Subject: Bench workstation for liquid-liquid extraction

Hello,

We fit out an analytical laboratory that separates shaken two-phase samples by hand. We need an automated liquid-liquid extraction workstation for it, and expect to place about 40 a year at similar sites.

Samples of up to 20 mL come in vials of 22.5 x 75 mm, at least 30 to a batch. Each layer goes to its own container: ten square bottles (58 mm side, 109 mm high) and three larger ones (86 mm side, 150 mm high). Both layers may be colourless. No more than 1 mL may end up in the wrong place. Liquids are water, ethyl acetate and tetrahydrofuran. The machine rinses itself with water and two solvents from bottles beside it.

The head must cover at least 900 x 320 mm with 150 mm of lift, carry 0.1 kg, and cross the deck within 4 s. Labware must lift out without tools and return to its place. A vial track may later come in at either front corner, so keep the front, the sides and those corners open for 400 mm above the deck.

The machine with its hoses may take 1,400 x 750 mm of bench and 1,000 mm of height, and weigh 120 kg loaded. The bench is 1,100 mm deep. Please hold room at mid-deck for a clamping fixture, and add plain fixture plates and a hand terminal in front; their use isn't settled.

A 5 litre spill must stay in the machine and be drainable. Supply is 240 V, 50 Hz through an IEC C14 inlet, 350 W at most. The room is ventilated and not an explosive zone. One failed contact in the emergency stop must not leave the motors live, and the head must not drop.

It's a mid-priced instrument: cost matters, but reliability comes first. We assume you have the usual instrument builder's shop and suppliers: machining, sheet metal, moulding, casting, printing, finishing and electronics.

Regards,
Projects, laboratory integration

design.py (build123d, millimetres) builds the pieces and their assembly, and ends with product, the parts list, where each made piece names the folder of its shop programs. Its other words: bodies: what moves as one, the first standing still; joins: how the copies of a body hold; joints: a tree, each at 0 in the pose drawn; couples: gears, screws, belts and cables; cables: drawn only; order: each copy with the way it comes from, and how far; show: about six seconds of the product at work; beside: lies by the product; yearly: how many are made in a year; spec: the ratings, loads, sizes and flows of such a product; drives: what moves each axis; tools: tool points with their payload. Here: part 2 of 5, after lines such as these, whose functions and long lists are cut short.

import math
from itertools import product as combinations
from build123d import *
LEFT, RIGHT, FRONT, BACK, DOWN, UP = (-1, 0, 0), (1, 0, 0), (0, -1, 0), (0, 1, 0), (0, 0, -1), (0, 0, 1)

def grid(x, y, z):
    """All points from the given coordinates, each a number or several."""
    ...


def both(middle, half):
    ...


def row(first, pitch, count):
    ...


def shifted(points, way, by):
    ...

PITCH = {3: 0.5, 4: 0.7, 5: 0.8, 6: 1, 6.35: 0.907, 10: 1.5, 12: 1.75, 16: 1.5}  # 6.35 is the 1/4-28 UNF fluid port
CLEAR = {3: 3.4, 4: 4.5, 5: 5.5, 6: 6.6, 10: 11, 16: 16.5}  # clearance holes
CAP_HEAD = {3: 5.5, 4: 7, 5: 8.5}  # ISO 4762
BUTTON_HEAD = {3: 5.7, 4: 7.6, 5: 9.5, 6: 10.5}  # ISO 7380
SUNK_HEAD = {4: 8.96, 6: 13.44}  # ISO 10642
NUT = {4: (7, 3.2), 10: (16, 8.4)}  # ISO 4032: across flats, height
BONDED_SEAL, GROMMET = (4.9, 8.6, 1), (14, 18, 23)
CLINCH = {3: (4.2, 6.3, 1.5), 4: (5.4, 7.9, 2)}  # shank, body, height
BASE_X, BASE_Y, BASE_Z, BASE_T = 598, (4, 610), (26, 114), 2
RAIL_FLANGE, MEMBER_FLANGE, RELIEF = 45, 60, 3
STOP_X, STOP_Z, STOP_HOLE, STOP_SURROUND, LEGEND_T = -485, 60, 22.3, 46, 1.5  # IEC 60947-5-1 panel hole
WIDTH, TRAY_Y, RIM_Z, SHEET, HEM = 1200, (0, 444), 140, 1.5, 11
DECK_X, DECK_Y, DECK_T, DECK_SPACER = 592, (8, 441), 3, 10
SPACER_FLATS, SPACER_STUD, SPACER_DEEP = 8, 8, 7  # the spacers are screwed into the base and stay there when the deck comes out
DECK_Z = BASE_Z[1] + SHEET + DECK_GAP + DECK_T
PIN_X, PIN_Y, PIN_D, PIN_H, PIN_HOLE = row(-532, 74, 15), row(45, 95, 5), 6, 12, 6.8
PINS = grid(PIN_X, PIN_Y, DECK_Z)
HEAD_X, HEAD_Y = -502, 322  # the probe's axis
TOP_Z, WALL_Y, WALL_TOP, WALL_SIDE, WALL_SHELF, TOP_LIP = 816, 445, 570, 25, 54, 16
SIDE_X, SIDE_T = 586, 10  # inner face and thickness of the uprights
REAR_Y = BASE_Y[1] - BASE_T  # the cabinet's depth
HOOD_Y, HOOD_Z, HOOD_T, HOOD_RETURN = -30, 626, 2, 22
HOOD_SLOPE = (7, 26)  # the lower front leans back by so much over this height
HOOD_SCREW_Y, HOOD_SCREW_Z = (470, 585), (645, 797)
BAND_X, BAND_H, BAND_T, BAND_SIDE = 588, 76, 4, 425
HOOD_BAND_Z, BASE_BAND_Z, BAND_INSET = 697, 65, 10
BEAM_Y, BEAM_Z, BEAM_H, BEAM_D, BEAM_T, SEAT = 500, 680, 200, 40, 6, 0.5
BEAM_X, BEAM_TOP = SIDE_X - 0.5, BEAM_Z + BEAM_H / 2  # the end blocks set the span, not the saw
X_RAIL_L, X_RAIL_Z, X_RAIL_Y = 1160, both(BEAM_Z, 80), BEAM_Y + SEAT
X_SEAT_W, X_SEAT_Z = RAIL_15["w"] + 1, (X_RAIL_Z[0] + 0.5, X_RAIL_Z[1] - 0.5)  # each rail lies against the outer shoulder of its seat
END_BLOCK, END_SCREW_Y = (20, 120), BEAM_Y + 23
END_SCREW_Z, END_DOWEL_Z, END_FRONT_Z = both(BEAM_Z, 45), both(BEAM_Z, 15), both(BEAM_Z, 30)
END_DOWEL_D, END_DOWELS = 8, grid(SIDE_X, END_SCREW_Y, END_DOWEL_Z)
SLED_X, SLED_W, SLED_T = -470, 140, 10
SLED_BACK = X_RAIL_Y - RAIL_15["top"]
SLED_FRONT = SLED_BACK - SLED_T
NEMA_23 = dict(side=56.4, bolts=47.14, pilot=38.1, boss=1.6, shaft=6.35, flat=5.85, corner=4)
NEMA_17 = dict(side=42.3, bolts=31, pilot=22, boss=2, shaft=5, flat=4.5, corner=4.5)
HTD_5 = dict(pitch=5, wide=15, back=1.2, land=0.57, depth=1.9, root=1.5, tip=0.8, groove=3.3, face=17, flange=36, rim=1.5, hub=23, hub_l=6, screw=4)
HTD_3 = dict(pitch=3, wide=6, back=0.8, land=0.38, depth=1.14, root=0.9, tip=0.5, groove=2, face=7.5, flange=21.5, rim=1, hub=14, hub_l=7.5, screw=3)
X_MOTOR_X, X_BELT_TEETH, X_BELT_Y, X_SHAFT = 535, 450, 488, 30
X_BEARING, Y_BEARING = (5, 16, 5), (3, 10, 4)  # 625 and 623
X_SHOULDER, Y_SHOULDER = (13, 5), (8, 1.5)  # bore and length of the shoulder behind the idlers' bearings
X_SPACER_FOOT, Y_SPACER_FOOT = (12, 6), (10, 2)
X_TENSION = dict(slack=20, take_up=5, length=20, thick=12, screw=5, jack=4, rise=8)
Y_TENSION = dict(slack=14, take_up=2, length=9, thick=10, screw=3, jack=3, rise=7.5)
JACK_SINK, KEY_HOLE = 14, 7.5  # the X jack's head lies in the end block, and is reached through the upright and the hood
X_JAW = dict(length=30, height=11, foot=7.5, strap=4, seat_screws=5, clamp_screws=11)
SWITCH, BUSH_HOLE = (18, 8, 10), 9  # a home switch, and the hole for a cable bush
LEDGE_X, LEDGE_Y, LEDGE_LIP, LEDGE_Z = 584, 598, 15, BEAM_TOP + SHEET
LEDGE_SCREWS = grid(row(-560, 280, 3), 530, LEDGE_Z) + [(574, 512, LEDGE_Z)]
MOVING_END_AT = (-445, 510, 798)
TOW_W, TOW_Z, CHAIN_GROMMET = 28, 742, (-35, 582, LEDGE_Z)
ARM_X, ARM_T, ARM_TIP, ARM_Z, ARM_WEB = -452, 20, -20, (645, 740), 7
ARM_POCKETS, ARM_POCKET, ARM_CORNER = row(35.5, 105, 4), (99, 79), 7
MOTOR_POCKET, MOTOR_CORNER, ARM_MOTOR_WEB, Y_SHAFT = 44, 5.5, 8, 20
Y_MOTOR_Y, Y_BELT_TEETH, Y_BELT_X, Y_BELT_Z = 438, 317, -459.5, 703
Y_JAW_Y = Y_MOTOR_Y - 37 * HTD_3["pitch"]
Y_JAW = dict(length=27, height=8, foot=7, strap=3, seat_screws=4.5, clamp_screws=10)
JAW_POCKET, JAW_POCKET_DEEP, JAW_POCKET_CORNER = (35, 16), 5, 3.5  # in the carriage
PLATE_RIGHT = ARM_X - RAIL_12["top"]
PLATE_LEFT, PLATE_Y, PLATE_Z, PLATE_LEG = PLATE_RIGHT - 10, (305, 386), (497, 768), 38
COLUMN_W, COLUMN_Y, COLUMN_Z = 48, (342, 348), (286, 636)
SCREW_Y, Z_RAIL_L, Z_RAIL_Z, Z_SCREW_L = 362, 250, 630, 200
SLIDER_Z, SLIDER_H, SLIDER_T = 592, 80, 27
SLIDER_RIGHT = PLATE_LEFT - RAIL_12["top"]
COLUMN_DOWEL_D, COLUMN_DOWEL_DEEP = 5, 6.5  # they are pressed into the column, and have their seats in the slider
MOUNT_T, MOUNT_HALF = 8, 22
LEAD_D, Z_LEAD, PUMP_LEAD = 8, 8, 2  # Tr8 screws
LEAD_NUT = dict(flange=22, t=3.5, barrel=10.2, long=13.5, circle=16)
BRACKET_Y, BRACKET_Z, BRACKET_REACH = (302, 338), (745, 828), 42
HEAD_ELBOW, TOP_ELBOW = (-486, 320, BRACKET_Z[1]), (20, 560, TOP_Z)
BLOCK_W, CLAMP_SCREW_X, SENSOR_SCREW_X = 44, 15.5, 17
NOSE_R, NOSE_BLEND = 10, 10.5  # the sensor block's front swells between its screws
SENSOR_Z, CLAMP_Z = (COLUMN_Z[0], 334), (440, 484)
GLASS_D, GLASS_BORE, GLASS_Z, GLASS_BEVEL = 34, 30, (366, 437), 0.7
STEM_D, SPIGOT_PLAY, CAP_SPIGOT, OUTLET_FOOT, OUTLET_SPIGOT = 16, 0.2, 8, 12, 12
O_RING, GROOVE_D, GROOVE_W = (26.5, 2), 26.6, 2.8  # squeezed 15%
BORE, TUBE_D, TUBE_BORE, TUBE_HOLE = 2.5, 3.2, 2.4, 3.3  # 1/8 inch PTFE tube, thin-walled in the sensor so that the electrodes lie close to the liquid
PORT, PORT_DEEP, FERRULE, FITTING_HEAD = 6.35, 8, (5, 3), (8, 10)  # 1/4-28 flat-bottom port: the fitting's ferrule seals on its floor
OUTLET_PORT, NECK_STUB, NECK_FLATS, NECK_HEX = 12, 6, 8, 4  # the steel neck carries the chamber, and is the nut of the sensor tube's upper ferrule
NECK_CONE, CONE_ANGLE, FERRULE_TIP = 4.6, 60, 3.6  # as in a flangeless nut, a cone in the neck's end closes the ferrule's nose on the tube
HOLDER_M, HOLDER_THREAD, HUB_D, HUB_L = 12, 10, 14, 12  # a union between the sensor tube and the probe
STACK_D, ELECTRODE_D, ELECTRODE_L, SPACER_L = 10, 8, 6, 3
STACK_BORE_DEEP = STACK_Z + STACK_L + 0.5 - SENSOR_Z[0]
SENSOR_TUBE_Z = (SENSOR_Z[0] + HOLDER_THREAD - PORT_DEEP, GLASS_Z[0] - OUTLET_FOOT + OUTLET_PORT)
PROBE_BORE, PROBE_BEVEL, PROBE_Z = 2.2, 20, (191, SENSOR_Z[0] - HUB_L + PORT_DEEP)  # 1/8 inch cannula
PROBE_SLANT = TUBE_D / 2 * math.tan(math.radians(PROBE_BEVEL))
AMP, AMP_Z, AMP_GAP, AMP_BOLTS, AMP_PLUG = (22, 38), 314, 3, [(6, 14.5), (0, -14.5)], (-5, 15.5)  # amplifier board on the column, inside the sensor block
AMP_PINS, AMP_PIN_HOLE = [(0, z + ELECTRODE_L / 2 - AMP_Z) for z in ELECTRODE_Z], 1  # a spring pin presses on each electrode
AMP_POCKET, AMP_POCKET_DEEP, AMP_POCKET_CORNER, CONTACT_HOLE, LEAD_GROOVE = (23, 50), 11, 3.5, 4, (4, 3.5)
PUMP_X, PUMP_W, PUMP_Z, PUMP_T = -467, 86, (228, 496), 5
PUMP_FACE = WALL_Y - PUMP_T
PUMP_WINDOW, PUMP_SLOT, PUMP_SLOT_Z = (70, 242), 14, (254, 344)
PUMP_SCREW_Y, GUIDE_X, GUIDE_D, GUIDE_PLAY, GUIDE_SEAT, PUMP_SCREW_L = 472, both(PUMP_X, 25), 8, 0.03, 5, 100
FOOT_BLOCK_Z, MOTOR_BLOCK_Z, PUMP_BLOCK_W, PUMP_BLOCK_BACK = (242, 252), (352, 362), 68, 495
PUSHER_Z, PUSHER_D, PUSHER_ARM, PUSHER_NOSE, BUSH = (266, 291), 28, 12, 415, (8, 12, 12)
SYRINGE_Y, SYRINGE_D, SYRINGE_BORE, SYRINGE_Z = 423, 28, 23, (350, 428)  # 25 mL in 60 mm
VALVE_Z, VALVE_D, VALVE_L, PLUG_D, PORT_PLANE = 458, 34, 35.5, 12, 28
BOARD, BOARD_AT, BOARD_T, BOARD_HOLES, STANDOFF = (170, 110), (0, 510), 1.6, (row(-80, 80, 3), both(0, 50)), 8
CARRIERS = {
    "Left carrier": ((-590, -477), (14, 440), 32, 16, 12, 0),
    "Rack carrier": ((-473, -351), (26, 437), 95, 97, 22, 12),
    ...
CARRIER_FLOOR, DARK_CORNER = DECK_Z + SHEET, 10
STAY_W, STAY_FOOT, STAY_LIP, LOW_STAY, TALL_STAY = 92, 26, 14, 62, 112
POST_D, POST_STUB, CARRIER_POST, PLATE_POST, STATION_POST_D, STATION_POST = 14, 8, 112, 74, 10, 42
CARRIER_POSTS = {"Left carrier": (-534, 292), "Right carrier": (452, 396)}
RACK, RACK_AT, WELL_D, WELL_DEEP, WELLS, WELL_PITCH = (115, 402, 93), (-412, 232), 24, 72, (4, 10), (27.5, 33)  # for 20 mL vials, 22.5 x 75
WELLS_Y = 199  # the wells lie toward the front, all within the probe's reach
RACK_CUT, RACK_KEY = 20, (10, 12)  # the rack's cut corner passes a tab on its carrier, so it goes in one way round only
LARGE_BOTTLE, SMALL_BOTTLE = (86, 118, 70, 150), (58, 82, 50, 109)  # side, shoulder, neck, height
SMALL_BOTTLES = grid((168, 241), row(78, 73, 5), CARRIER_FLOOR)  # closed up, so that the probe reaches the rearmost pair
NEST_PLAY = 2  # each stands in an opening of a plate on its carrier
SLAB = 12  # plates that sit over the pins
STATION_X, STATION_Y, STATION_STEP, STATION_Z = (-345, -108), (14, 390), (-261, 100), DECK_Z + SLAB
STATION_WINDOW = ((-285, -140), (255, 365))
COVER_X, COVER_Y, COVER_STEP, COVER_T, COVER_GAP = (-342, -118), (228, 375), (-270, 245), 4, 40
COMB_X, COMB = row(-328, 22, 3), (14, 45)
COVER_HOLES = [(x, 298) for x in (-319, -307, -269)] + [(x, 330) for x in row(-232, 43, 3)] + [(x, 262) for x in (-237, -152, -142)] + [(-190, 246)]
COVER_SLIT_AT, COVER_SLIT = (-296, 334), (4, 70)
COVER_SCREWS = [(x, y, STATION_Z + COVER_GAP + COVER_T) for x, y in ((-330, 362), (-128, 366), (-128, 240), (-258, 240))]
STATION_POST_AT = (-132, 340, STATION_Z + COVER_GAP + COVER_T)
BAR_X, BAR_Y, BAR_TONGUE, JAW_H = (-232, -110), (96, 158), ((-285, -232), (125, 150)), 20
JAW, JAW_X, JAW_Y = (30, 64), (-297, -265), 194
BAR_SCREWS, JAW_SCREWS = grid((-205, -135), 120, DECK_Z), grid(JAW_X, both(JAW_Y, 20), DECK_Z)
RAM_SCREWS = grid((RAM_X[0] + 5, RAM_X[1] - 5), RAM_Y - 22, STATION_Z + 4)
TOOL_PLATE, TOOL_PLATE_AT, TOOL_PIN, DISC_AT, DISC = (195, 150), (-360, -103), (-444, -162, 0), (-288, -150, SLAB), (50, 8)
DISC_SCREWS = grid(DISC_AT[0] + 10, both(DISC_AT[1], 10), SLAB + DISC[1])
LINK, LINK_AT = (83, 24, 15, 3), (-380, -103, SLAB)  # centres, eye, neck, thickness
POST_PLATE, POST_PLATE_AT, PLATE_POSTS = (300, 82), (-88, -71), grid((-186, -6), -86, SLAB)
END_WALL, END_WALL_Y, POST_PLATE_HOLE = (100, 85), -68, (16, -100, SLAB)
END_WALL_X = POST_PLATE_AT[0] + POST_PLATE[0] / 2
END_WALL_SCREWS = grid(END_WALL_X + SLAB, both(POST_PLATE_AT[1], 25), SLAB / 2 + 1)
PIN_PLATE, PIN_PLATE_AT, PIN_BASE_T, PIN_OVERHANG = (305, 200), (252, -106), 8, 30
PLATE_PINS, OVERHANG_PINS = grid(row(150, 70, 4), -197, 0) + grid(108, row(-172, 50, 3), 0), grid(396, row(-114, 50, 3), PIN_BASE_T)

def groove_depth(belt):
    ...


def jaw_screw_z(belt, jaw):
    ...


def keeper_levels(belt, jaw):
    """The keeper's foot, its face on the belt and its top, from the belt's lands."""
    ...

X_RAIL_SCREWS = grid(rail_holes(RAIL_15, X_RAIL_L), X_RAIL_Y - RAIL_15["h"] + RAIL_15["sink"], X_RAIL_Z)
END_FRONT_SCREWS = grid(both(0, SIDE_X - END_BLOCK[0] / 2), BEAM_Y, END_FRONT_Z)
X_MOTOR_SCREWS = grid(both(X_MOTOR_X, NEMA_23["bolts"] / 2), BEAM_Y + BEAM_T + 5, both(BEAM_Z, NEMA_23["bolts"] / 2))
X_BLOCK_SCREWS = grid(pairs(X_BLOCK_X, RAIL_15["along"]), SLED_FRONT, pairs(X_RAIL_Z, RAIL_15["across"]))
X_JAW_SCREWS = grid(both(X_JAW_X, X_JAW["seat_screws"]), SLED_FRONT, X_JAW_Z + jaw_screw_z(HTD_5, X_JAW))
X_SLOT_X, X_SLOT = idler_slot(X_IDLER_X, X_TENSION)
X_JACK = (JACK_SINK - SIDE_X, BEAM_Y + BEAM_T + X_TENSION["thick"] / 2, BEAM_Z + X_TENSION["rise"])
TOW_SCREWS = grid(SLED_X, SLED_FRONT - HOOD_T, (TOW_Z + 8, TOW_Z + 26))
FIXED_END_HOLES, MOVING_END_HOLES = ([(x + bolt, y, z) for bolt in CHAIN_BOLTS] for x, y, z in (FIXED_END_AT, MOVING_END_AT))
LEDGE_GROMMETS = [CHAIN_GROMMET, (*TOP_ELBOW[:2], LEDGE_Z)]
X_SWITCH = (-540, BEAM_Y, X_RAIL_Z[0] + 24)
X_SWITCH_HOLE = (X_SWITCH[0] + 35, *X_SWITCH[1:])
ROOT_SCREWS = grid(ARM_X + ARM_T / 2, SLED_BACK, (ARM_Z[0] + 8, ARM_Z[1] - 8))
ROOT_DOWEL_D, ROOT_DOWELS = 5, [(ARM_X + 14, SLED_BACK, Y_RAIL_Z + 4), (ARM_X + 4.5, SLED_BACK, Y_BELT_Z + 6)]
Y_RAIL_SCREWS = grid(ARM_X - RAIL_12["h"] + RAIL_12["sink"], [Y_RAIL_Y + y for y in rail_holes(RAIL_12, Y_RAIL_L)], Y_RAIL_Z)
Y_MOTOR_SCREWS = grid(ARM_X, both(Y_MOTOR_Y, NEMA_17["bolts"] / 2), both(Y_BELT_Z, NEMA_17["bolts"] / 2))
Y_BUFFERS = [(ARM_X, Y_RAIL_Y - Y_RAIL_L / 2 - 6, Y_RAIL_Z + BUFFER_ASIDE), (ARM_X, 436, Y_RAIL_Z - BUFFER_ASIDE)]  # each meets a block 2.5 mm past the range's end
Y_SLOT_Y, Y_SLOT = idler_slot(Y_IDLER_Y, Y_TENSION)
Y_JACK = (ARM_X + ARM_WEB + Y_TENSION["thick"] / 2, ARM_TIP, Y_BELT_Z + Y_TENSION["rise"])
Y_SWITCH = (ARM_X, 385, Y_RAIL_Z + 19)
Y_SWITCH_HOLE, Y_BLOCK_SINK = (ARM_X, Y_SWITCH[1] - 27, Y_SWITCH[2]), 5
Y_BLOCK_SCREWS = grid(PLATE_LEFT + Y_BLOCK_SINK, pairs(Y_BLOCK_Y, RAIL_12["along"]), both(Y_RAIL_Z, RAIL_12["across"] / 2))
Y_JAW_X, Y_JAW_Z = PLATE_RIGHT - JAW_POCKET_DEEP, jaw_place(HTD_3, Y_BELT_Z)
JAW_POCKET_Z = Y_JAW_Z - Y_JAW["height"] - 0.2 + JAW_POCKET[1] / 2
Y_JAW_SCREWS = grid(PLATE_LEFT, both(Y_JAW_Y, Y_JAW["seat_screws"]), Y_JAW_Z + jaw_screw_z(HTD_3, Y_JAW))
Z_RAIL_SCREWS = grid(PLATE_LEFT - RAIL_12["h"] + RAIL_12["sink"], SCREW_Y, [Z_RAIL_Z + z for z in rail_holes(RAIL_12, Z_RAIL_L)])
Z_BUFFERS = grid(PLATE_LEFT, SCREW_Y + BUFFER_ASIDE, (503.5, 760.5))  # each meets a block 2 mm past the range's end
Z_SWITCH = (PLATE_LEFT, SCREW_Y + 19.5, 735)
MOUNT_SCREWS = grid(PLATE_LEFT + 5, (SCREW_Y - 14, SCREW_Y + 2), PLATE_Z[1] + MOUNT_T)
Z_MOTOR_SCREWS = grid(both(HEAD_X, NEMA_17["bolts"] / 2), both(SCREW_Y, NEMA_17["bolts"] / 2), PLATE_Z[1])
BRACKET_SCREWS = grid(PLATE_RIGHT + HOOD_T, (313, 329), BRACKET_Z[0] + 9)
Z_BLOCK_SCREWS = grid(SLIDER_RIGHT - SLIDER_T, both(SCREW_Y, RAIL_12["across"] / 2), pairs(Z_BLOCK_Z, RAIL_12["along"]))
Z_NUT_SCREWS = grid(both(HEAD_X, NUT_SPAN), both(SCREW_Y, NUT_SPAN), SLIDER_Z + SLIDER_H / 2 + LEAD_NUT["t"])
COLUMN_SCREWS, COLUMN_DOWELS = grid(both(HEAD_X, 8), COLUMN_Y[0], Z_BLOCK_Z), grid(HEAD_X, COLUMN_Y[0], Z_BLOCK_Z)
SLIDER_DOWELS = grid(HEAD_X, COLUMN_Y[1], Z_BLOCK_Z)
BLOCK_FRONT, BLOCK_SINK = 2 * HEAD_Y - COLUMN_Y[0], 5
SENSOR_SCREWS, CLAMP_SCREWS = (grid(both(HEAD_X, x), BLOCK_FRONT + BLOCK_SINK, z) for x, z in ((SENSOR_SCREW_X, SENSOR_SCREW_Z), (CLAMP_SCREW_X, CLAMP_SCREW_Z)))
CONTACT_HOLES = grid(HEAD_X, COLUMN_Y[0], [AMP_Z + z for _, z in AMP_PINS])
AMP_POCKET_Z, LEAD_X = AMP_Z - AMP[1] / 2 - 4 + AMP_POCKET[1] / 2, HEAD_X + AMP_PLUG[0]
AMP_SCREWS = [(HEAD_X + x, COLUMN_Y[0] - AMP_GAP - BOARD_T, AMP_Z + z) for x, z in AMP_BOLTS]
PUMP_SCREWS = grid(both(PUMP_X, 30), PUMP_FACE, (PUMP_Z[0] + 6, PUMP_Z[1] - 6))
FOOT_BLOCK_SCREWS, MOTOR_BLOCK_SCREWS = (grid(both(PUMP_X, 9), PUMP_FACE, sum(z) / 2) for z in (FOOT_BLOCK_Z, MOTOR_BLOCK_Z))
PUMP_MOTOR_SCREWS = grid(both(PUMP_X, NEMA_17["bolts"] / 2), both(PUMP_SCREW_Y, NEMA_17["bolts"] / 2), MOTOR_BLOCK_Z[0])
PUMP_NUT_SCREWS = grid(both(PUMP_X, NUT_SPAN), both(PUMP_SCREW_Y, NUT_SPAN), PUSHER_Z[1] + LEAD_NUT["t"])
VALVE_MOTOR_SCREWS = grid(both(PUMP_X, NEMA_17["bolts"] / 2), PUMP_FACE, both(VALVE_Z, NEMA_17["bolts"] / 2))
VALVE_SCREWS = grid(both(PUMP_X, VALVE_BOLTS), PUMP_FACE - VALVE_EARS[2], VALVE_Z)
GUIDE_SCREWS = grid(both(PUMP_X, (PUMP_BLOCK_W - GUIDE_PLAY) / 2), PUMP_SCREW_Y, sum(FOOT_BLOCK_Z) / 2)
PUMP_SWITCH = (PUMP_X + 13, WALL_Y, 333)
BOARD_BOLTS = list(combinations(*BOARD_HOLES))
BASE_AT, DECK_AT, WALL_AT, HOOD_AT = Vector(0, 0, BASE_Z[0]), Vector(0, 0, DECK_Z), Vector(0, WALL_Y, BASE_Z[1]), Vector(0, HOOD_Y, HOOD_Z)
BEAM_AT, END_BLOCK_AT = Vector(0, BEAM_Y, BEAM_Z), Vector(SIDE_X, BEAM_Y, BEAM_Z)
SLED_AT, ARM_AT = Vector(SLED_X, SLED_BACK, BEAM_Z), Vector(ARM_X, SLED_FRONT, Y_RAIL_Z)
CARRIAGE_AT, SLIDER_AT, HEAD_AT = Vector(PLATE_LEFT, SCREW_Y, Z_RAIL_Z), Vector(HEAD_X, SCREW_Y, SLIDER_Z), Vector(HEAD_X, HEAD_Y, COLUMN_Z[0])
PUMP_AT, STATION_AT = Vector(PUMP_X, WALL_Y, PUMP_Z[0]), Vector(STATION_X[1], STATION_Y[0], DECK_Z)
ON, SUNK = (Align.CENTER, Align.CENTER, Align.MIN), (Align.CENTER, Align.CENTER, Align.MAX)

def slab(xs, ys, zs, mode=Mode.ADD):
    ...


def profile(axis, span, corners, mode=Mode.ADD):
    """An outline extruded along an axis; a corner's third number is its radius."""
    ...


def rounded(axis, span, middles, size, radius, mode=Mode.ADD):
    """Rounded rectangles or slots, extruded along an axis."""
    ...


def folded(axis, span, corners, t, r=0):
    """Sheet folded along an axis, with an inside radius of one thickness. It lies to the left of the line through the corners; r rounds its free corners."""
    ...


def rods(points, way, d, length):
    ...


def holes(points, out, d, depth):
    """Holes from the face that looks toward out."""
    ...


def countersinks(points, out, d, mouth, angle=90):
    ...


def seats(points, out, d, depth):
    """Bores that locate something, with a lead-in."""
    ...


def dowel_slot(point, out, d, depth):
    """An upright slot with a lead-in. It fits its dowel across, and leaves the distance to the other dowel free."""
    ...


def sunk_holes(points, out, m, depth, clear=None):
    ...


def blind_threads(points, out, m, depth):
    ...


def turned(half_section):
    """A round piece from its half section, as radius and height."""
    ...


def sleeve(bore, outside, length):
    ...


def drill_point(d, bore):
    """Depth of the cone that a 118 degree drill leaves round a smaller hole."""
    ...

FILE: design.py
def hood_side(side):
    """Its tail stands 0.6 m from the welded corner, and springs aside as the hood goes over the uprights."""
    x, web = side * BASE_X, sorted((side * BASE_X, side * (BASE_X - HOOD_T)))
    toe, inside, t = HOOD_Y + HOOD_RETURN, HOOD_Y + HOOD_T, HOOD_T
    with BuildPart() as panel, Locations(-HOOD_AT - Vector(x, 0)):
        folded("y", (toe + RELIEF, WALL_Y - 2), [(x - side * HOOD_RETURN, TOP_Z), (x, TOP_Z), (x, HOOD_Z), (x - side * HOOD_RETURN, HOOD_Z)][::-side], t)
        slab(web, (toe, REAR_Y), (HOOD_Z + 2 * t, TOP_Z - 2 * t))
        profile("x", web, [(toe, TOP_Z - t), (inside, TOP_Z - t, t), (inside, HOOD_Z + HOOD_SLOPE[1] + 1), (inside + HOOD_SLOPE[0] - 0.3, HOOD_Z + t, t), (toe, HOOD_Z + t)])  # nose inside the front
        slab(web, (WALL_Y + 1, REAR_Y), (HOOD_Z, TOP_Z))  # tail on the upright
        holes(grid(x, HOOD_SCREW_Y, HOOD_SCREW_Z), (side, 0, 0), CLEAR[5], t)
        if side < 0:
            holes([(x, *X_JACK[1:])], LEFT, KEY_HOLE, t)
    return panel.part


def make_left_hood_side():
    return hood_side(-1)


def make_right_hood_side():
    return hood_side(1)


def fascia(length, stop=False):
    with BuildPart() as panel:
        with BuildSketch():
            RectangleRounded(length, BAND_H, 2)
            if stop:
                with Locations((STOP_X, STOP_Z - BASE_BAND_Z)):
                    Circle(STOP_SURROUND / 2 + 0.5, mode=Mode.SUBTRACT)  # the button clamps the steel behind
        extrude(amount=BAND_T)
    return panel.part


def make_hood_fascia():
    return fascia(2 * BAND_X)


def make_base_fascia():
    return fascia(2 * BAND_X, True)


def make_side_fascia():
    return fascia(BAND_SIDE)


# X axis
def make_x_beam():
    low, high = both(BEAM_Z, BEAM_H / 2)
    web = (BEAM_Y, BEAM_Y + BEAM_T)
    with BuildPart() as beam, Locations(-BEAM_AT):
        slab(both(0, BEAM_X), (BEAM_Y, BEAM_Y + BEAM_D), (low, high))
        slab(both(0, SIDE_X), (web[1], BEAM_Y + BEAM_D), (low + BEAM_T, high - BEAM_T), Mode.SUBTRACT)
        for z in X_SEAT_Z:
            slab(both(0, SIDE_X), (BEAM_Y, X_RAIL_Y), both(z, X_SEAT_W / 2), Mode.SUBTRACT)
        holes([(x, BEAM_Y, z) for x, _, z in X_RAIL_SCREWS], FRONT, 4, BEAM_T)
        holes(END_FRONT_SCREWS, FRONT, CLEAR[5], BEAM_T)
        holes([(x, BEAM_Y, z) for x, _, z in X_MOTOR_SCREWS], FRONT, 5, BEAM_T)
        holes([(X_MOTOR_X, BEAM_Y, BEAM_Z)], FRONT, NEMA_23["pilot"] + 0.1, BEAM_T)
        rounded("y", web, [(X_SLOT_X, BEAM_Z)], X_SLOT, X_SLOT[1] / 2, Mode.SUBTRACT)
        holes([X_SWITCH], FRONT, 3, BEAM_T)
        holes([X_SWITCH_HOLE], FRONT, BUSH_HOLE, BEAM_T)  # for the home switch's lead
        holes(shifted(LEDGE_SCREWS, DOWN, SHEET), UP, 4, BEAM_T)
    return beam.part


def make_chain_shelf():
    with BuildPart() as shelf, Locations(-BEAM_AT):
        folded("x", both(0, LEDGE_X), [(BEAM_Y, BEAM_TOP), (LEDGE_Y, BEAM_TOP), (LEDGE_Y, BEAM_TOP + LEDGE_LIP)], SHEET, 2)
        holes(LEDGE_SCREWS, UP, CLEAR[4], SHEET)
        holes(FIXED_END_HOLES, UP, CLINCH[3][0], SHEET)
        holes(LEDGE_GROMMETS, UP, GROMMET[1], SHEET)
    return shelf.part


def make_chain_bracket():
    _, y, z = MOVING_END_AT
    with BuildPart() as bracket, Locations(-SLED_AT):
        folded("x", both(SLED_X, TOW_W / 2), [(SLED_FRONT, TOW_Z), (SLED_FRONT, z), (y + 10, z)], HOOD_T, 3)
        holes(TOW_SCREWS, FRONT, CLEAR[4], HOOD_T)
        holes(MOVING_END_HOLES, DOWN, CLINCH[3][0], HOOD_T)
    return bracket.part


def make_beam_end_block():
    """Built as it sits at the right; turned over, it serves at the left."""
    with BuildPart() as block, Locations(-END_BLOCK_AT):
        slab((SIDE_X - END_BLOCK[0], SIDE_X), (BEAM_Y + BEAM_T, BEAM_Y + BEAM_D), both(BEAM_Z, END_BLOCK[1] / 2))
        holes(grid(SIDE_X, END_SCREW_Y, END_SCREW_Z), RIGHT, 6, END_BLOCK[0])
        seats(END_DOWELS[:1], RIGHT, END_DOWEL_D, END_BLOCK[0])
        dowel_slot(END_DOWELS[1], RIGHT, END_DOWEL_D, END_BLOCK[0])
        blind_threads(grid(SIDE_X - END_BLOCK[0] / 2, BEAM_Y + BEAM_T, END_FRONT_Z), FRONT, 5, 12)
        jack = [(SIDE_X, X_JACK[1], BEAM_Z - X_TENSION["rise"])]
        holes(jack, RIGHT, CLEAR[X_TENSION["jack"]], END_BLOCK[0])
        holes(jack, RIGHT, KEY_HOLE, JACK_SINK)
    return block.part


def make_x_carriage():
    with BuildPart() as plate, Locations(-SLED_AT):
        rounded("y", (SLED_FRONT, SLED_BACK), [(SLED_X, BEAM_Z)], (SLED_W, BEAM_H), 5)
        holes(X_BLOCK_SCREWS + X_JAW_SCREWS, FRONT, CLEAR[4], SLED_T)
        holes(shifted(TOW_SCREWS, BACK, HOOD_T), FRONT, 4, SLED_T)
        sunk_holes(ROOT_SCREWS, BACK, 6, SLED_T)
        seats(ROOT_DOWELS[:1], BACK, ROOT_DOWEL_D, SLED_T)
        dowel_slot(ROOT_DOWELS[1], BACK, ROOT_DOWEL_D, SLED_T)
    return plate.part


def jaw_reach(belt, jaw):
    return jaw["foot"] + belt["wide"] + 1


def jaw_grooves(belt, jaw):
    count = round(jaw["length"] / belt["pitch"])
    return row(-(count - 1) * belt["pitch"] / 2, belt["pitch"], count)


def belt_jaw(belt, jaw):
    """Its seat is the face y = 0, and the belt's lands lie on z = 0. The keeper's foot stands in the rebate beside the ribs."""
    ends, reach, floor = both(0, jaw["length"] / 2), jaw_reach(belt, jaw), -groove_depth(belt)
    with BuildPart() as block:
        slab(ends, (0, reach), (-jaw["height"], 0))
        slab(ends, (0, jaw["foot"]), (floor, 0), Mode.SUBTRACT)
        for x in jaw_grooves(belt, jaw):
            slab(both(x, belt["groove"] / 2), (0, reach), (floor, 0), Mode.SUBTRACT)
        holes(grid(both(0, jaw["clamp_screws"]), jaw["foot"] / 2, floor), UP, 3, jaw["height"])
        blind_threads(grid(both(0, jaw["seat_screws"]), 0, jaw_screw_z(belt, jaw)), FRONT, belt["screw"], 2 * belt["screw"] + 1)
    return block.part


def belt_keeper(belt, jaw):
    """Built in its place on the jaw."""
    (foot, face, top), reach, (near, far) = keeper_levels(belt, jaw), jaw_reach(belt, jaw), (0.2, jaw["foot"] - 0.2)
    with BuildPart() as strap:
        profile("x", both(0, jaw["length"] / 2), [(near, foot), (far, foot), (far, face), (reach, face), (reach, top), (near, top)])
        holes(grid(both(0, jaw["clamp_screws"]), jaw["foot"] / 2, top), UP, CLEAR[3], top - foot)
    return strap.part


def make_x_belt_jaw():
    return belt_jaw(HTD_5, X_JAW)


def make_x_belt_keeper():
    return belt_keeper(HTD_5, X_JAW)


def make_y_belt_jaw():
    return belt_jaw(HTD_3, Y_JAW)


def make_y_belt_keeper():
    return belt_keeper(HTD_3, Y_JAW)


def tension_block(tension):
    """The idler's screw goes through it along y, and the jack screw above that along x."""
    length, thick, screw, jack, rise = (tension[size] for size in ("length", "thick", "screw", "jack", "rise"))
    with BuildPart() as block:
        slab(both(0, length / 2), both(0, thick / 2), (-screw - 2, rise + jack + 2))
        holes([(0, -thick / 2, 0)], FRONT, screw, thick)
        holes([(-length / 2, 0, rise)], LEFT, jack, length)
    return block.part


def make_x_tension_block():
    return tension_block(X_TENSION)


def make_y_tension_block():
    return tension_block(Y_TENSION)


def spacer_section(belt, bearing, shoulder, gap, foot):
    """Stands on the web and bears on the inner rings only; gap is from the web to the belt's middle."""
    bore, nose, top = bearing[0] / 2 + 0.1, round(0.85 * bearing[0], 1), gap - belt["face"] / 2 - belt["rim"] + shoulder[1]
    return [(bore, 0), (foot[0] / 2, 0), (foot[0] / 2, foot[1]), (nose, foot[1]), (nose, top), (bore, top)]


X_SPACER_SECTION = spacer_section(HTD_5, X_BEARING, X_SHOULDER, BEAM_Y - X_BELT_Y, X_SPACER_FOOT)
Y_SPACER_SECTION = spacer_section(HTD_3, Y_BEARING, Y_SHOULDER, ARM_X - Y_BELT_X, Y_SPACER_FOOT)


def make_x_idler_spacer():
    return turned(X_SPACER_SECTION)


def make_y_idler_spacer():
    return turned(Y_SPACER_SECTION)


# Y axis
def make_y_arm():
    right, motor = ARM_X + ARM_T, (ARM_X + ARM_MOTOR_WEB, Y_MOTOR_Y, Y_BELT_Z)
    with BuildPart() as arm, Locations(-ARM_AT):
        profile("x", (ARM_X, right), [(ARM_TIP, ARM_Z[0], 8), (SLED_FRONT, ARM_Z[0]), (SLED_FRONT, ARM_Z[1]), (ARM_TIP, ARM_Z[1], 8)])
        rounded("x", (ARM_X + ARM_WEB, right), [(y, sum(ARM_Z) / 2) for y in ARM_POCKETS], ARM_POCKET, ARM_CORNER, Mode.SUBTRACT)
        rounded("x", (motor[0], right), [motor[1:]], (MOTOR_POCKET, MOTOR_POCKET), MOTOR_CORNER, Mode.SUBTRACT)
        seats([motor], RIGHT, NEMA_17["pilot"] + 0.1, ARM_MOTOR_WEB)
        holes(Y_MOTOR_SCREWS, LEFT, CLEAR[3], ARM_MOTOR_WEB)
        rail = [(ARM_X, y, z) for _, y, z in Y_RAIL_SCREWS]
        holes(rail[:-2] + [Y_SWITCH], LEFT, 3, ARM_WEB)
        blind_threads(rail[-2:], LEFT, 3, 8)
        holes(Y_BUFFERS[:1], LEFT, 4, ARM_WEB)
        blind_threads(Y_BUFFERS[1:], LEFT, 4, 7.5)
        holes([Y_SWITCH_HOLE], LEFT, BUSH_HOLE, ARM_T)  # for the home switch's lead
        rounded("x", (ARM_X, right), [(Y_SLOT_Y, Y_BELT_Z)], Y_SLOT, Y_SLOT[1] / 2, Mode.SUBTRACT)
        holes([Y_JACK], FRONT, CLEAR[Y_TENSION["jack"]], ARM_POCKETS[0] - ARM_TIP)
        blind_threads(shifted(ROOT_SCREWS, FRONT, SLED_T), BACK, 6, 17)
        seats(shifted(ROOT_DOWELS, FRONT, SLED_T), BACK, ROOT_DOWEL_D, 7)
        countersinks(shifted(ROOT_DOWELS, FRONT, SLED_T + 7), BACK, 0, ROOT_DOWEL_D, 118)  # the drill's point
    return arm.part


def make_y_carriage():
    t, (front, back) = PLATE_RIGHT - PLATE_LEFT, both(SCREW_Y, PLATE_LEG / 2)
    with BuildPart() as plate, Locations(-CARRIAGE_AT):
        profile("x", (PLATE_LEFT, PLATE_RIGHT), [(front, PLATE_Z[0], 4), (back, PLATE_Z[0], 4), (back, ARM_Z[0] - 8, 8), (PLATE_Y[1], ARM_Z[0]), (PLATE_Y[1], PLATE_Z[1]), (PLATE_Y[0], PLATE_Z[1], 4), (PLATE_Y[0], ARM_Z[0], 4), (front, ARM_Z[0], 8)])
        holes(shifted(Y_BLOCK_SCREWS, LEFT, Y_BLOCK_SINK) + Y_JAW_SCREWS, LEFT, CLEAR[3], t)
        rounded("x", (Y_JAW_X, PLATE_RIGHT), [(Y_JAW_Y, JAW_POCKET_Z)], JAW_POCKET, JAW_POCKET_CORNER, Mode.SUBTRACT)
        holes(shifted(Y_BLOCK_SCREWS, LEFT, Y_BLOCK_SINK), LEFT, 6.5, Y_BLOCK_SINK)
        holes([(PLATE_LEFT, y, z) for _, y, z in Z_RAIL_SCREWS] + [Z_SWITCH], LEFT, 3, t)
        holes([(PLATE_LEFT, y, z) for _, y, z in Z_BUFFERS + BRACKET_SCREWS], LEFT, 4, t)
        blind_threads(shifted(MOUNT_SCREWS, DOWN, MOUNT_T), UP, 4, 10)
    return plate.part


def make_z_motor_mount():
    top = PLATE_Z[1] + MOUNT_T
    with BuildPart() as mount, Locations(-CARRIAGE_AT):
        rounded("z", (PLATE_Z[1], top), [((HEAD_X - MOUNT_HALF + PLATE_RIGHT) / 2, SCREW_Y)], (PLATE_RIGHT - HEAD_X + MOUNT_HALF, 2 * MOUNT_HALF), 3)
        seats([(HEAD_X, SCREW_Y, top)], UP, NEMA_17["pilot"] + 0.1, MOUNT_T)
        holes(Z_MOTOR_SCREWS, DOWN, CLEAR[3], MOUNT_T)
        holes(MOUNT_SCREWS, UP, CLEAR[4], MOUNT_T)
    return mount.part


def make_conduit_bracket():
    x = PLATE_RIGHT + HOOD_T
    with BuildPart() as bracket, Locations(-CARRIAGE_AT):
        folded("y", BRACKET_Y, [(x, BRACKET_Z[0]), (x, BRACKET_Z[1]), (x - BRACKET_REACH, BRACKET_Z[1])], HOOD_T, 3)
        holes(BRACKET_SCREWS, RIGHT, CLEAR[4], HOOD_T)
        holes([HEAD_ELBOW], UP, CLEAR[16], HOOD_T)
    return bracket.part


# Z axis and head
def make_z_slider():
    top = (HEAD_X, SCREW_Y, SLIDER_Z + SLIDER_H / 2)
    with BuildPart() as slider, Locations(-SLIDER_AT):
        slab((SLIDER_RIGHT - SLIDER_T, SLIDER_RIGHT), both(SCREW_Y, SCREW_Y - COLUMN_Y[1]), both(SLIDER_Z, SLIDER_H / 2))
        holes([top], UP, LEAD_D + 1, SLIDER_H)
        seats([top], UP, LEAD_NUT["barrel"] + 0.2, 12)
        blind_threads(shifted(Z_NUT_SCREWS, DOWN, LEAD_NUT["t"]), UP, 3, 8)
        holes(Z_BLOCK_SCREWS, LEFT, CLEAR[3], SLIDER_T)
        blind_threads([(x, COLUMN_Y[1], z) for x, _, z in COLUMN_SCREWS], FRONT, 4, 7.5)
        seats(SLIDER_DOWELS[:1], FRONT, COLUMN_DOWEL_D, COLUMN_DOWEL_DEEP)
        dowel_slot(SLIDER_DOWELS[1], FRONT, COLUMN_DOWEL_D, COLUMN_DOWEL_DEEP)
    return slider.part


def make_z_column():
    t = COLUMN_Y[1] - COLUMN_Y[0]
    with BuildPart() as column, Locations(-HEAD_AT):
        rounded("y", COLUMN_Y, [(HEAD_X, sum(COLUMN_Z) / 2)], (COLUMN_W, COLUMN_Z[1] - COLUMN_Z[0]), 2)
        sunk_holes(COLUMN_SCREWS, FRONT, 4, t)
        holes(COLUMN_DOWELS, FRONT, COLUMN_DOWEL_D, t)
        holes([(x, COLUMN_Y[0], z) for x, _, z in SENSOR_SCREWS + CLAMP_SCREWS], FRONT, 4, t)
        holes([(x, COLUMN_Y[0], z) for x, _, z in AMP_SCREWS], FRONT, 3, t)
    return column.part


def head_block(zs, front, corner):
    left, right = both(HEAD_X, BLOCK_W / 2)
    profile("z", zs, [(left, COLUMN_Y[0]), (left, front, corner), (right, front, corner), (right, COLUMN_Y[0])])

def make_chamber_clamp():
    with BuildPart() as block, Locations(-HEAD_AT):
        head_block(CLAMP_Z, BLOCK_FRONT, 2)
        holes(shifted(CLAMP_SCREWS, FRONT, BLOCK_SINK), FRONT, CLEAR[4], COLUMN_Y[0] - BLOCK_FRONT)
        holes(shifted(CLAMP_SCREWS, FRONT, BLOCK_SINK), FRONT, 8, BLOCK_SINK)
        seats([(HEAD_X, HEAD_Y, CLAMP_Z[0])], DOWN, STEM_D, CLAMP_Z[1] - CLAMP_Z[0])
        slab(both(LEAD_X, LEAD_GROOVE[0] / 2), (COLUMN_Y[0] - LEAD_GROOVE[1], COLUMN_Y[0]), CLAMP_Z, Mode.SUBTRACT)  # for the sensor's lead
    return block.part


def make_sensor_block():
    """It shields the electrodes: the column and the sensor board's screws tie it to 0 V."""
    foot, flank = [(HEAD_X, HEAD_Y, SENSOR_Z[0])], BLOCK_FRONT + BLOCK_SINK
    with BuildPart() as block, Locations(-HEAD_AT):
        head_block(SENSOR_Z, flank, 1)
        rods([(HEAD_X, BLOCK_FRONT + NOSE_R, SENSOR_Z[0])], UP, 2 * NOSE_R, SENSOR_Z[1] - SENSOR_Z[0])
        fillet(block.edges().filter_by(Axis.Z).filter_by_position(Axis.Y, *both(flank - HEAD_Y, 0.1)).filter_by_position(Axis.X, *both(0, NOSE_R)), NOSE_BLEND)
        holes(SENSOR_SCREWS, FRONT, CLEAR[4], COLUMN_Y[0] - flank)
        holes(foot, DOWN, PORT, SENSOR_Z[1] - SENSOR_Z[0])
        holes(foot, DOWN, STACK_D + 0.2, STACK_BORE_DEEP)
        holes(foot, DOWN, HOLDER_M, HOLDER_THREAD + 3)
        rounded("y", (COLUMN_Y[0] - AMP_POCKET_DEEP, COLUMN_Y[0]), [(HEAD_X, AMP_POCKET_Z)], AMP_POCKET, AMP_POCKET_CORNER, Mode.SUBTRACT)
        holes(CONTACT_HOLES, BACK, CONTACT_HOLE, COLUMN_Y[0] - HEAD_Y)
    return block.part


def sealed_spigot(root, way, length):
    """From the glass's end face along the spigot, past the O-ring's groove, to its lead-in."""
    r, groove, near = (GLASS_BORE - SPIGOT_PLAY) / 2, GROOVE_D / 2, 2.5
    return [(a, root + way * b) for a, b in ((r, 0), (r, near), (groove, near), (groove, near + GROOVE_W), (r, near + GROOVE_W), (r, length - 1), (r - 0.5, length))]


def cone_depth(d):
    """How far under the neck's end face its cone has this diameter."""
    return (NECK_CONE - d) / 2 / math.tan(math.radians(CONE_ANGLE / 2))


def tap_depth(floor):
    return round(floor - 1.65 * PITCH[PORT], 1)


def port(mouth, way, floor=PORT_DEEP):
    """A tapped port with a flat floor in the end of a through bore."""
    core, depth = round(PORT - PITCH[PORT], 1) / 2, tap_depth(floor)
    return [(a, mouth + way * b) for a, b in ((BORE / 2, floor), (core, floor), (core, depth), (PORT / 2, depth), (PORT / 2, 0))]


CAP_H, CAP_FLANGE = CLAMP_Z[1] - GLASS_Z[1], CLAMP_Z[0] - GLASS_Z[1]
CAP_SECTION = [*port(CAP_H, -1), (STEM_D / 2 - 0.55, CAP_H), (STEM_D / 2 - 0.05, CAP_H - 0.5), (STEM_D / 2 - 0.05, CAP_FLANGE), (GLASS_D / 2, CAP_FLANGE), (GLASS_D / 2, 0), *sealed_spigot(0, -1, CAP_SPIGOT), (BORE / 2, -CAP_SPIGOT)]
FUNNEL_D = 25
OUTLET_SECTION = [*port(-OUTLET_FOOT, 1, OUTLET_PORT), (GLASS_D / 2 - 1, -OUTLET_FOOT), (GLASS_D / 2, 1 - OUTLET_FOOT), (GLASS_D / 2, 0), *sealed_spigot(0, 1, OUTLET_SPIGOT), (FUNNEL_D / 2, OUTLET_SPIGOT), (BORE / 2, OUTLET_SPIGOT - drill_point(FUNNEL_D, BORE))]
NECK_L, NECK_THREAD, NECK_RELIEF = SENSOR_TUBE_Z[1] - FERRULE[1] - SENSOR_Z[1], 11, (5.1, 1.5)
NECK_SECTION = [
    (TUBE_HOLE / 2, -NECK_STUB), (PORT / 2 - 0.6, -NECK_STUB), (PORT / 2, 0.6 - NECK_STUB), (PORT / 2, -NECK_RELIEF[1]), (NECK_RELIEF[0] / 2, -NECK_RELIEF[1]), (NECK_RELIEF[0] / 2, 0),
    (PORT / 2, 0), (PORT / 2, NECK_L - 0.6), (PORT / 2 - 0.6, NECK_L), (NECK_CONE / 2, NECK_L), (TUBE_HOLE / 2, NECK_L - cone_depth(TUBE_HOLE)),
]
HUB_R, HOLDER_RELIEF = HUB_D / 2, (9.6, 3)
HOLDER_SECTION = [
    *port(HOLDER_THREAD, -1), (HOLDER_M / 2 - 1, HOLDER_THREAD), (HOLDER_M / 2, HOLDER_THREAD - 1), (HOLDER_M / 2, HOLDER_RELIEF[1]), (HOLDER_RELIEF[0] / 2, HOLDER_RELIEF[1]), (HOLDER_RELIEF[0] / 2, 0), (HUB_R, 0),
    (HUB_R, 1 - HUB_L), (HUB_R - 1, -HUB_L), *port(-HUB_L, 1)[::-1],
]
ELECTRODE_SECTION, INSULATOR_SECTION = ([(TUBE_HOLE / 2, 0), (d / 2, 0), (d / 2, h), (TUBE_HOLE / 2, h)] for d, h in ((ELECTRODE_D, ELECTRODE_L), (STACK_D, SPACER_L)))


def make_chamber_cap():
    return turned(CAP_SECTION)


def make_chamber_outlet():
    return turned(OUTLET_SECTION)


def make_chamber_neck():
    with BuildPart() as neck:
        add(turned(NECK_SECTION))
        with BuildSketch():
            RegularPolygon(NECK_FLATS / 2, 6, major_radius=False)
            Circle(TUBE_HOLE / 2, mode=Mode.SUBTRACT)
        extrude(amount=NECK_HEX)
    return neck.part


def make_electrode():
    return turned(ELECTRODE_SECTION)


def make_insulator():
    return turned(INSULATOR_SECTION)


def make_probe_holder():
    return turned(HOLDER_SECTION)


def make_probe():
    """One finger-tight fitting holds it. The tip is cut aslant, so that a vial's floor can't shut it."""
    with BuildPart() as cannula:
        add(sleeve(PROBE_BORE, TUBE_D, PROBE_Z[1] - PROBE_Z[0]))
        split(bisect_by=Plane((0, 0, PROBE_SLANT), x_dir=BACK, z_dir=Vector(UP).rotate(Axis.Y, -PROBE_BEVEL)))
    return cannula.part


def circuit_board(size, bolts, pins=()):
    with BuildPart() as board:
        with BuildSketch():
            Rectangle(*size)
            with Locations(*bolts):
                Circle(1.6, mode=Mode.SUBTRACT)
        extrude(amount=BOARD_T)
        if pins:
            holes([(*p, 0) for p in pins], DOWN, AMP_PIN_HOLE, BOARD_T)
    return board.part


def make_sensor_board():
    return circuit_board(AMP, AMP_BOLTS, AMP_PINS)


def make_motion_board():
    return circuit_board(BOARD, BOARD_BOLTS)


# Syringe pump
def make_pump_plate():
    span = (PUMP_FACE, WALL_Y)
    with BuildPart() as plate, Locations(-PUMP_AT):
        rounded("y", span, [(PUMP_X, sum(PUMP_Z) / 2)], (PUMP_W, PUMP_Z[1] - PUMP_Z[0]), 2)
        rounded("y", span, [(PUMP_X, sum(PUMP_SLOT_Z) / 2)], (PUMP_SLOT, PUMP_SLOT_Z[1] - PUMP_SLOT_Z[0]), 2, Mode.SUBTRACT)
        holes([(PUMP_X, PUMP_FACE, VALVE_Z)], FRONT, NEMA_17["pilot"] + 0.1, PUMP_T)
        holes(PUMP_SCREWS + VALVE_MOTOR_SCREWS, FRONT, CLEAR[3], PUMP_T)
        holes([(x, PUMP_FACE, z) for x, _, z in VALVE_SCREWS + [PUMP_SWITCH]], FRONT, 3, PUMP_T)
        sunk_holes(FOOT_BLOCK_SCREWS + MOTOR_BLOCK_SCREWS, FRONT, 4, PUMP_T)
    return plate.part


def pump_block(zs, screws, seat_z, out, seat_deep):
    left, right = both(PUMP_X, PUMP_BLOCK_W / 2)
    profile("z", zs, [(left, WALL_Y), (right, WALL_Y), (right, PUMP_BLOCK_BACK, 5), (left, PUMP_BLOCK_BACK, 5)])
    seats(grid(GUIDE_X, PUMP_SCREW_Y, seat_z), out, GUIDE_D, seat_deep)
    blind_threads(shifted(screws, BACK, PUMP_T), FRONT, 4, 8)


def make_pump_foot():
    """The shafts go right through it, so their length doesn't matter; a set screw locks each."""
    with BuildPart() as block, Locations(-PUMP_AT):
        pump_block(FOOT_BLOCK_Z, FOOT_BLOCK_SCREWS, FOOT_BLOCK_Z[1], UP, FOOT_BLOCK_Z[1] - FOOT_BLOCK_Z[0])
        for side, (_, y, z) in zip((-1, 1), GUIDE_SCREWS):
            holes([(PUMP_X + side * PUMP_BLOCK_W / 2, y, z)], (side, 0, 0), 4, GUIDE_D)
    return block.part


def make_pump_motor_mount():
    t = MOTOR_BLOCK_Z[1] - MOTOR_BLOCK_Z[0]
    with BuildPart() as block, Locations(-PUMP_AT):
        pump_block(MOTOR_BLOCK_Z, MOTOR_BLOCK_SCREWS, MOTOR_BLOCK_Z[0], DOWN, GUIDE_SEAT)
        seats([(PUMP_X, PUMP_SCREW_Y, MOTOR_BLOCK_Z[1])], UP, NEMA_17["pilot"] + 0.1, t)
        holes(PUMP_MOTOR_SCREWS, DOWN, CLEAR[3], t)
    return block.part


def make_pusher():
    (left, right), (front, back), (arm_left, arm_right) = both(PUMP_X, PUMP_BLOCK_W / 2), both(PUMP_SCREW_Y, PUSHER_D / 2), both(PUMP_X, PUSHER_ARM / 2)
    nose, height = PUSHER_NOSE, PUSHER_Z[1] - PUSHER_Z[0]
    with BuildPart() as pusher, Locations(-PUMP_AT):
        profile("z", PUSHER_Z, [(left, back, 3), (left, front, 3), (arm_left, front, 6), (arm_left, nose, 3), (arm_right, nose, 3), (arm_right, front, 6), (right, front, 3), (right, back, 3)])
        seats(grid(GUIDE_X, PUMP_SCREW_Y, PUSHER_Z[1]), UP, BUSH[1], height)
        seats([(PUMP_X, PUMP_SCREW_Y, PUSHER_Z[1])], UP, LEAD_NUT["barrel"] + 0.2, height)
        blind_threads(shifted(PUMP_NUT_SCREWS, DOWN, LEAD_NUT["t"]), UP, 3, 8)
        holes([(PUMP_X, SYRINGE_Y, PUSHER_Z[1])], UP, CLEAR[4], height)
    return pusher.part


# Labware
def carrier_at(name):
    xs, ys = CARRIERS[name][:2]
    return Vector(sum(xs) / 2, ys[0], DECK_Z)


def pins_under(xs, ys):
    return [p for p in PINS if xs[0] < p[0] < xs[1] and ys[0] < p[1] < ys[1]]


def carrier(name):
    (left, right), (front, back), front_h, rear_h, side_h, lip = CARRIERS[name]
    corner = 2 * SHEET + 0.5
    ends = [(front - lip, DECK_Z + front_h)] * bool(lip) + [(front, DECK_Z + front_h), (front, DECK_Z), (back, DECK_Z), (back, DECK_Z + rear_h)]
    with BuildPart() as tray, Locations(-carrier_at(name)):
        folded("x", (left + corner, right - corner), ends, SHEET, DARK_CORNER if name == "Dark carrier" else 3)
        folded("y", (front + corner, back - corner), [(left, DECK_Z + side_h), (left, DECK_Z), (right, DECK_Z), (right, DECK_Z + side_h)], SHEET, 3)
        holes(pins_under((left, right), (front, back)), DOWN, PIN_HOLE, SHEET)
        if name in CARRIER_POSTS:
            holes([(*CARRIER_POSTS[name], DECK_Z)], DOWN, POST_STUB + 0.2, SHEET)

        if name == "Rack carrier":
            key = DECK_Z + rear_h + corner
            folded("x", (right - corner - RACK_KEY[0], right - corner), [(back - RACK_KEY[1], DECK_Z), (back, DECK_Z), (back, key), (back - RACK_KEY[1], key)], SHEET, 1)
        if name == "Right carrier":  # its front wall is parted into two handles
            slab(both((left + right) / 2, 4), (front - lip, front + SHEET), (DECK_Z + side_h, DECK_Z + front_h + SHEET), Mode.SUBTRACT)
    return tray.part


def make_left_carrier():
    return carrier("Left carrier")


def make_rack_carrier():
    return carrier("Rack carrier")


def make_large_bottle_carrier():
    return carrier("Large bottle carrier")


def make_spare_carrier():
    return carrier("Spare carrier")


def make_small_bottle_carrier():
    return carrier("Small bottle carrier")


def make_bottle_nest():
    """It is welded on the side walls of the small bottles' carrier."""
    xs, (front, back), _, _, side_h, _ = CARRIERS["Small bottle carrier"]
    zs, side = (DECK_Z + side_h, DECK_Z + side_h + SHEET), SMALL_BOTTLE[0] + NEST_PLAY
    with BuildPart() as plate, Locations(-carrier_at("Small bottle carrier")):
        rounded("z", zs, [(sum(xs) / 2, (front + back) / 2)], (xs[1] - xs[0], back - front - 8 * SHEET), 2)
        rounded("z", zs, [p[:2] for p in SMALL_BOTTLES], (side, side), side / 6, Mode.SUBTRACT)
    return plate.part


def make_dark_carrier():
    return carrier("Dark carrier")


def make_right_carrier():
    return carrier("Right carrier")


def stay(height):
    """An upright plate with a handle lip; its foot is spot-welded to a carrier's floor."""
    with BuildPart() as plate:
        folded("x", both(0, STAY_W / 2), [(-STAY_LIP, height - SHEET), (0, height - SHEET), (0, 0), (STAY_FOOT, 0)], SHEET, 3)
    return plate.part


def make_low_stay():
    return stay(LOW_STAY)


def make_tall_stay():
    return stay(TALL_STAY)


def post_section(d, height, stub_d, stub):
    return [(0, -stub), (stub_d / 2 - 0.3, -stub), (stub_d / 2, 0.5 - stub), (stub_d / 2, 0), (d / 2, 0), (d / 2, height - 0.7 * d), (d / 5, height), (0, height)]


CARRIER_POST_SECTION = post_section(POST_D, CARRIER_POST, POST_STUB, SHEET)
PLATE_POST_SECTION = post_section(POST_D, PLATE_POST, POST_STUB + 0.04, SLAB - 1)
STATION_POST_SECTION = post_section(STATION_POST_D, STATION_POST, 6.04, COVER_T)


def make_carrier_post():
    return turned(CARRIER_POST_SECTION)


def make_plate_post():
    return turned(PLATE_POST_SECTION)


def make_station_post():
    return turned(STATION_POST_SECTION)


def make_vial_rack():
    with BuildPart() as rack:
        Box(*RACK, align=ON)
        chamfer(rack.edges().filter_by(Axis.Z).sort_by_distance((RACK[0], RACK[1], 0))[0], RACK_CUT)
        with Locations((0, WELLS_Y - RACK_AT[1], RACK[2])), GridLocations(*WELL_PITCH, *WELLS):
            Hole(WELL_D / 2, WELL_DEEP)
        holes([(x - RACK_AT[0], y - RACK_AT[1], 0) for x, y, _ in pins_under(*CARRIERS["Rack carrier"][:2])], DOWN, PIN_HOLE + 0.5, PIN_H)
    return rack.part


def make_station_plate():
    (left, right), (front, back), (step_x, step_y), (xs, ys) = STATION_X, STATION_Y, STATION_STEP, STATION_WINDOW
    with BuildPart() as plate, Locations(-STATION_AT):
        profile("z", (DECK_Z, STATION_Z), [(left, step_y, 3), (step_x, step_y, 3), (step_x, front, 3), (right, front, 3), (right, back, 3), (left, back, 3)])
        holes(pins_under(STATION_X, STATION_Y), DOWN, PIN_HOLE, SLAB)
        rounded("z", (DECK_Z, STATION_Z), [(sum(xs) / 2, sum(ys) / 2)], (xs[1] - xs[0], ys[1] - ys[0]), 10, Mode.SUBTRACT)
        holes([(x, y, STATION_Z) for x, y, _ in COVER_SCREWS + RAM_SCREWS], UP, 4, SLAB)
        sunk_holes(BAR_SCREWS + JAW_SCREWS, DOWN, 4, SLAB)
    return plate.part


def make_station_cover():
    (left, right), (front, back), (step_x, step_y) = COVER_X, COVER_Y, COVER_STEP
    zs = (STATION_Z + COVER_GAP, STATION_Z + COVER_GAP + COVER_T)
    with BuildPart() as cover, Locations(-STATION_AT):
        profile("z", zs, [(left, step_y, 2), (step_x, step_y, 2), (step_x, front, 2), (right, front, 2), (right, back, 2), (left, back, 2)])
        rounded("z", zs, [(x, step_y) for x in COMB_X], (COMB[0], 2 * COMB[1]), 2, Mode.SUBTRACT)
        rounded("z", zs, [COVER_SLIT_AT], COVER_SLIT, COVER_SLIT[0] / 2, Mode.SUBTRACT)
        holes(COVER_SCREWS + [(*p, zs[1]) for p in COVER_HOLES], UP, CLEAR[4], COVER_T)
        holes([STATION_POST_AT], UP, 6, COVER_T)
    return cover.part


def make_station_bar():
    (left, right), (front, back), ((tip, _), (near, far)) = BAR_X, BAR_Y, BAR_TONGUE
    with BuildPart() as bar, Locations(-STATION_AT):
        profile("z", (STATION_Z, STATION_Z + JAW_H), [(left, front, 2), (right, front, 2), (right, back, 2), (left, back, 1), (left, far, 6), (tip, far, 2), (tip, near, 2), (left, near, 6)])
        blind_threads(shifted(BAR_SCREWS, UP, SLAB), DOWN, 4, 10)
    return bar.part


def make_station_jaw():
    with BuildPart() as jaw:
        rounded("z", (0, JAW_H), [(0, 0)], JAW, 2)
        blind_threads([(0, y - JAW_Y, 0) for _, y, _ in JAW_SCREWS[:2]], DOWN, 4, 10)
    return jaw.part


# Accessories
def make_tool_plate():
    with BuildPart() as plate, Locations(-Vector(*TOOL_PLATE_AT)):
        rounded("z", (0, SLAB), [TOOL_PLATE_AT], TOOL_PLATE, 3)
        holes([TOOL_PIN], DOWN, 5, SLAB)
        holes([(x, y, SLAB) for x, y, _ in DISC_SCREWS], UP, 4, SLAB)
    return plate.part


def make_tool_disc():
    with BuildPart() as disc, Locations(-Vector(DISC_AT)):
        rods([DISC_AT], UP, *DISC)
        sunk_holes(DISC_SCREWS, UP, 4, DISC[1])
    return disc.part


def make_ring_key():
    with BuildPart() as key:
        with BuildSketch():
            Rectangle(LINK[0], LINK[2])
            with GridLocations(LINK[0], 0, 2, 1):
                Circle(LINK[1] / 2)
                RegularPolygon(5.5, 6, major_radius=False, mode=Mode.SUBTRACT)
        extrude(amount=LINK[3])
    return key.part


def make_post_plate():
    with BuildPart() as plate, Locations(-Vector(*POST_PLATE_AT)):
        slab(both(POST_PLATE_AT[0], POST_PLATE[0] / 2), both(POST_PLATE_AT[1], POST_PLATE[1] / 2), (0, SLAB))
        seats(PLATE_POSTS, UP, POST_STUB, SLAB)
        holes([POST_PLATE_HOLE], UP, CLEAR[6], SLAB)
        blind_threads(shifted(END_WALL_SCREWS, LEFT, SLAB), RIGHT, 4, 10)
    return plate.part


def make_end_wall():
    with BuildPart() as wall, Locations(-Vector(END_WALL_X, END_WALL_Y)):
        rounded("x", (END_WALL_X, END_WALL_X + SLAB), [(END_WALL_Y, END_WALL[1] / 2)], END_WALL, 2)
        sunk_holes(END_WALL_SCREWS, RIGHT, 4, SLAB)
        blind_threads([(END_WALL_X + SLAB / 2, END_WALL_Y, END_WALL[1])], UP, 6, 12)
    return wall.part


def make_pin_plate():
    with BuildPart() as plate, Locations(-Vector(*PIN_PLATE_AT)):
        rounded("z", (PIN_BASE_T, SLAB), [PIN_PLATE_AT], PIN_PLATE, 3)
        holes(PLATE_PINS + OVERHANG_PINS, DOWN, 5, SLAB)
    return plate.part


def make_pin_plate_base():
    with BuildPart() as base, Locations(-Vector(*PIN_PLATE_AT)):
        rounded("z", (0, PIN_BASE_T), [(PIN_PLATE_AT[0] - PIN_OVERHANG / 2, PIN_PLATE_AT[1])], (PIN_PLATE[0] - PIN_OVERHANG, PIN_PLATE[1]), 3)
        holes(PLATE_PINS, DOWN, 5, PIN_BASE_T)
    return base.part


# Bought parts
def screw(kind, m, length):
    with BuildPart() as piece:
        Cylinder(m / 2, length, align=SUNK)
        chamfer(piece.edges().group_by(Axis.Z)[0], 0.6 * PITCH[m])
        top = {"cap": m, "button": 0.55 * m}.get(kind, 0)
        if kind == "cap":
            Cylinder(CAP_HEAD[m] / 2, top, align=ON)
        elif kind == "button":
            Cylinder(BUTTON_HEAD[m] / 2, top, align=ON)
            chamfer(piece.edges().group_by(Axis.Z)[-1], 0.38 * m)
        elif kind == "sunk":
            Cone(m / 2, SUNK_HEAD[m] / 2, (SUNK_HEAD[m] - m) / 2, align=SUNK)
        with BuildSketch(Plane.XY.offset(top)):
            RegularPolygon({"cap": 0.38, "set": 0.25}.get(kind, 0.31) * m, 6, major_radius=False)
        extrude(amount=-0.45 * m, mode=Mode.SUBTRACT)
    return piece.part


def hex_nut(m, flats=None, height=None):
    with BuildPart() as nut:
        with BuildSketch():
            RegularPolygon((flats or NUT[m][0]) / 2, 6, major_radius=False)
            Circle(m / 2, mode=Mode.SUBTRACT)
        extrude(amount=height or NUT[m][1])
    return nut.part


def make_deck_spacer():
    with BuildPart() as spacer:
        with BuildSketch():
            RegularPolygon(SPACER_FLATS / 2, 6, major_radius=False)
        extrude(amount=DECK_SPACER)
        rods([(0, 0, 0)], DOWN, 4, SPACER_STUD)
        holes([(0, 0, DECK_SPACER)], UP, 4, SPACER_DEEP)
    return spacer.part
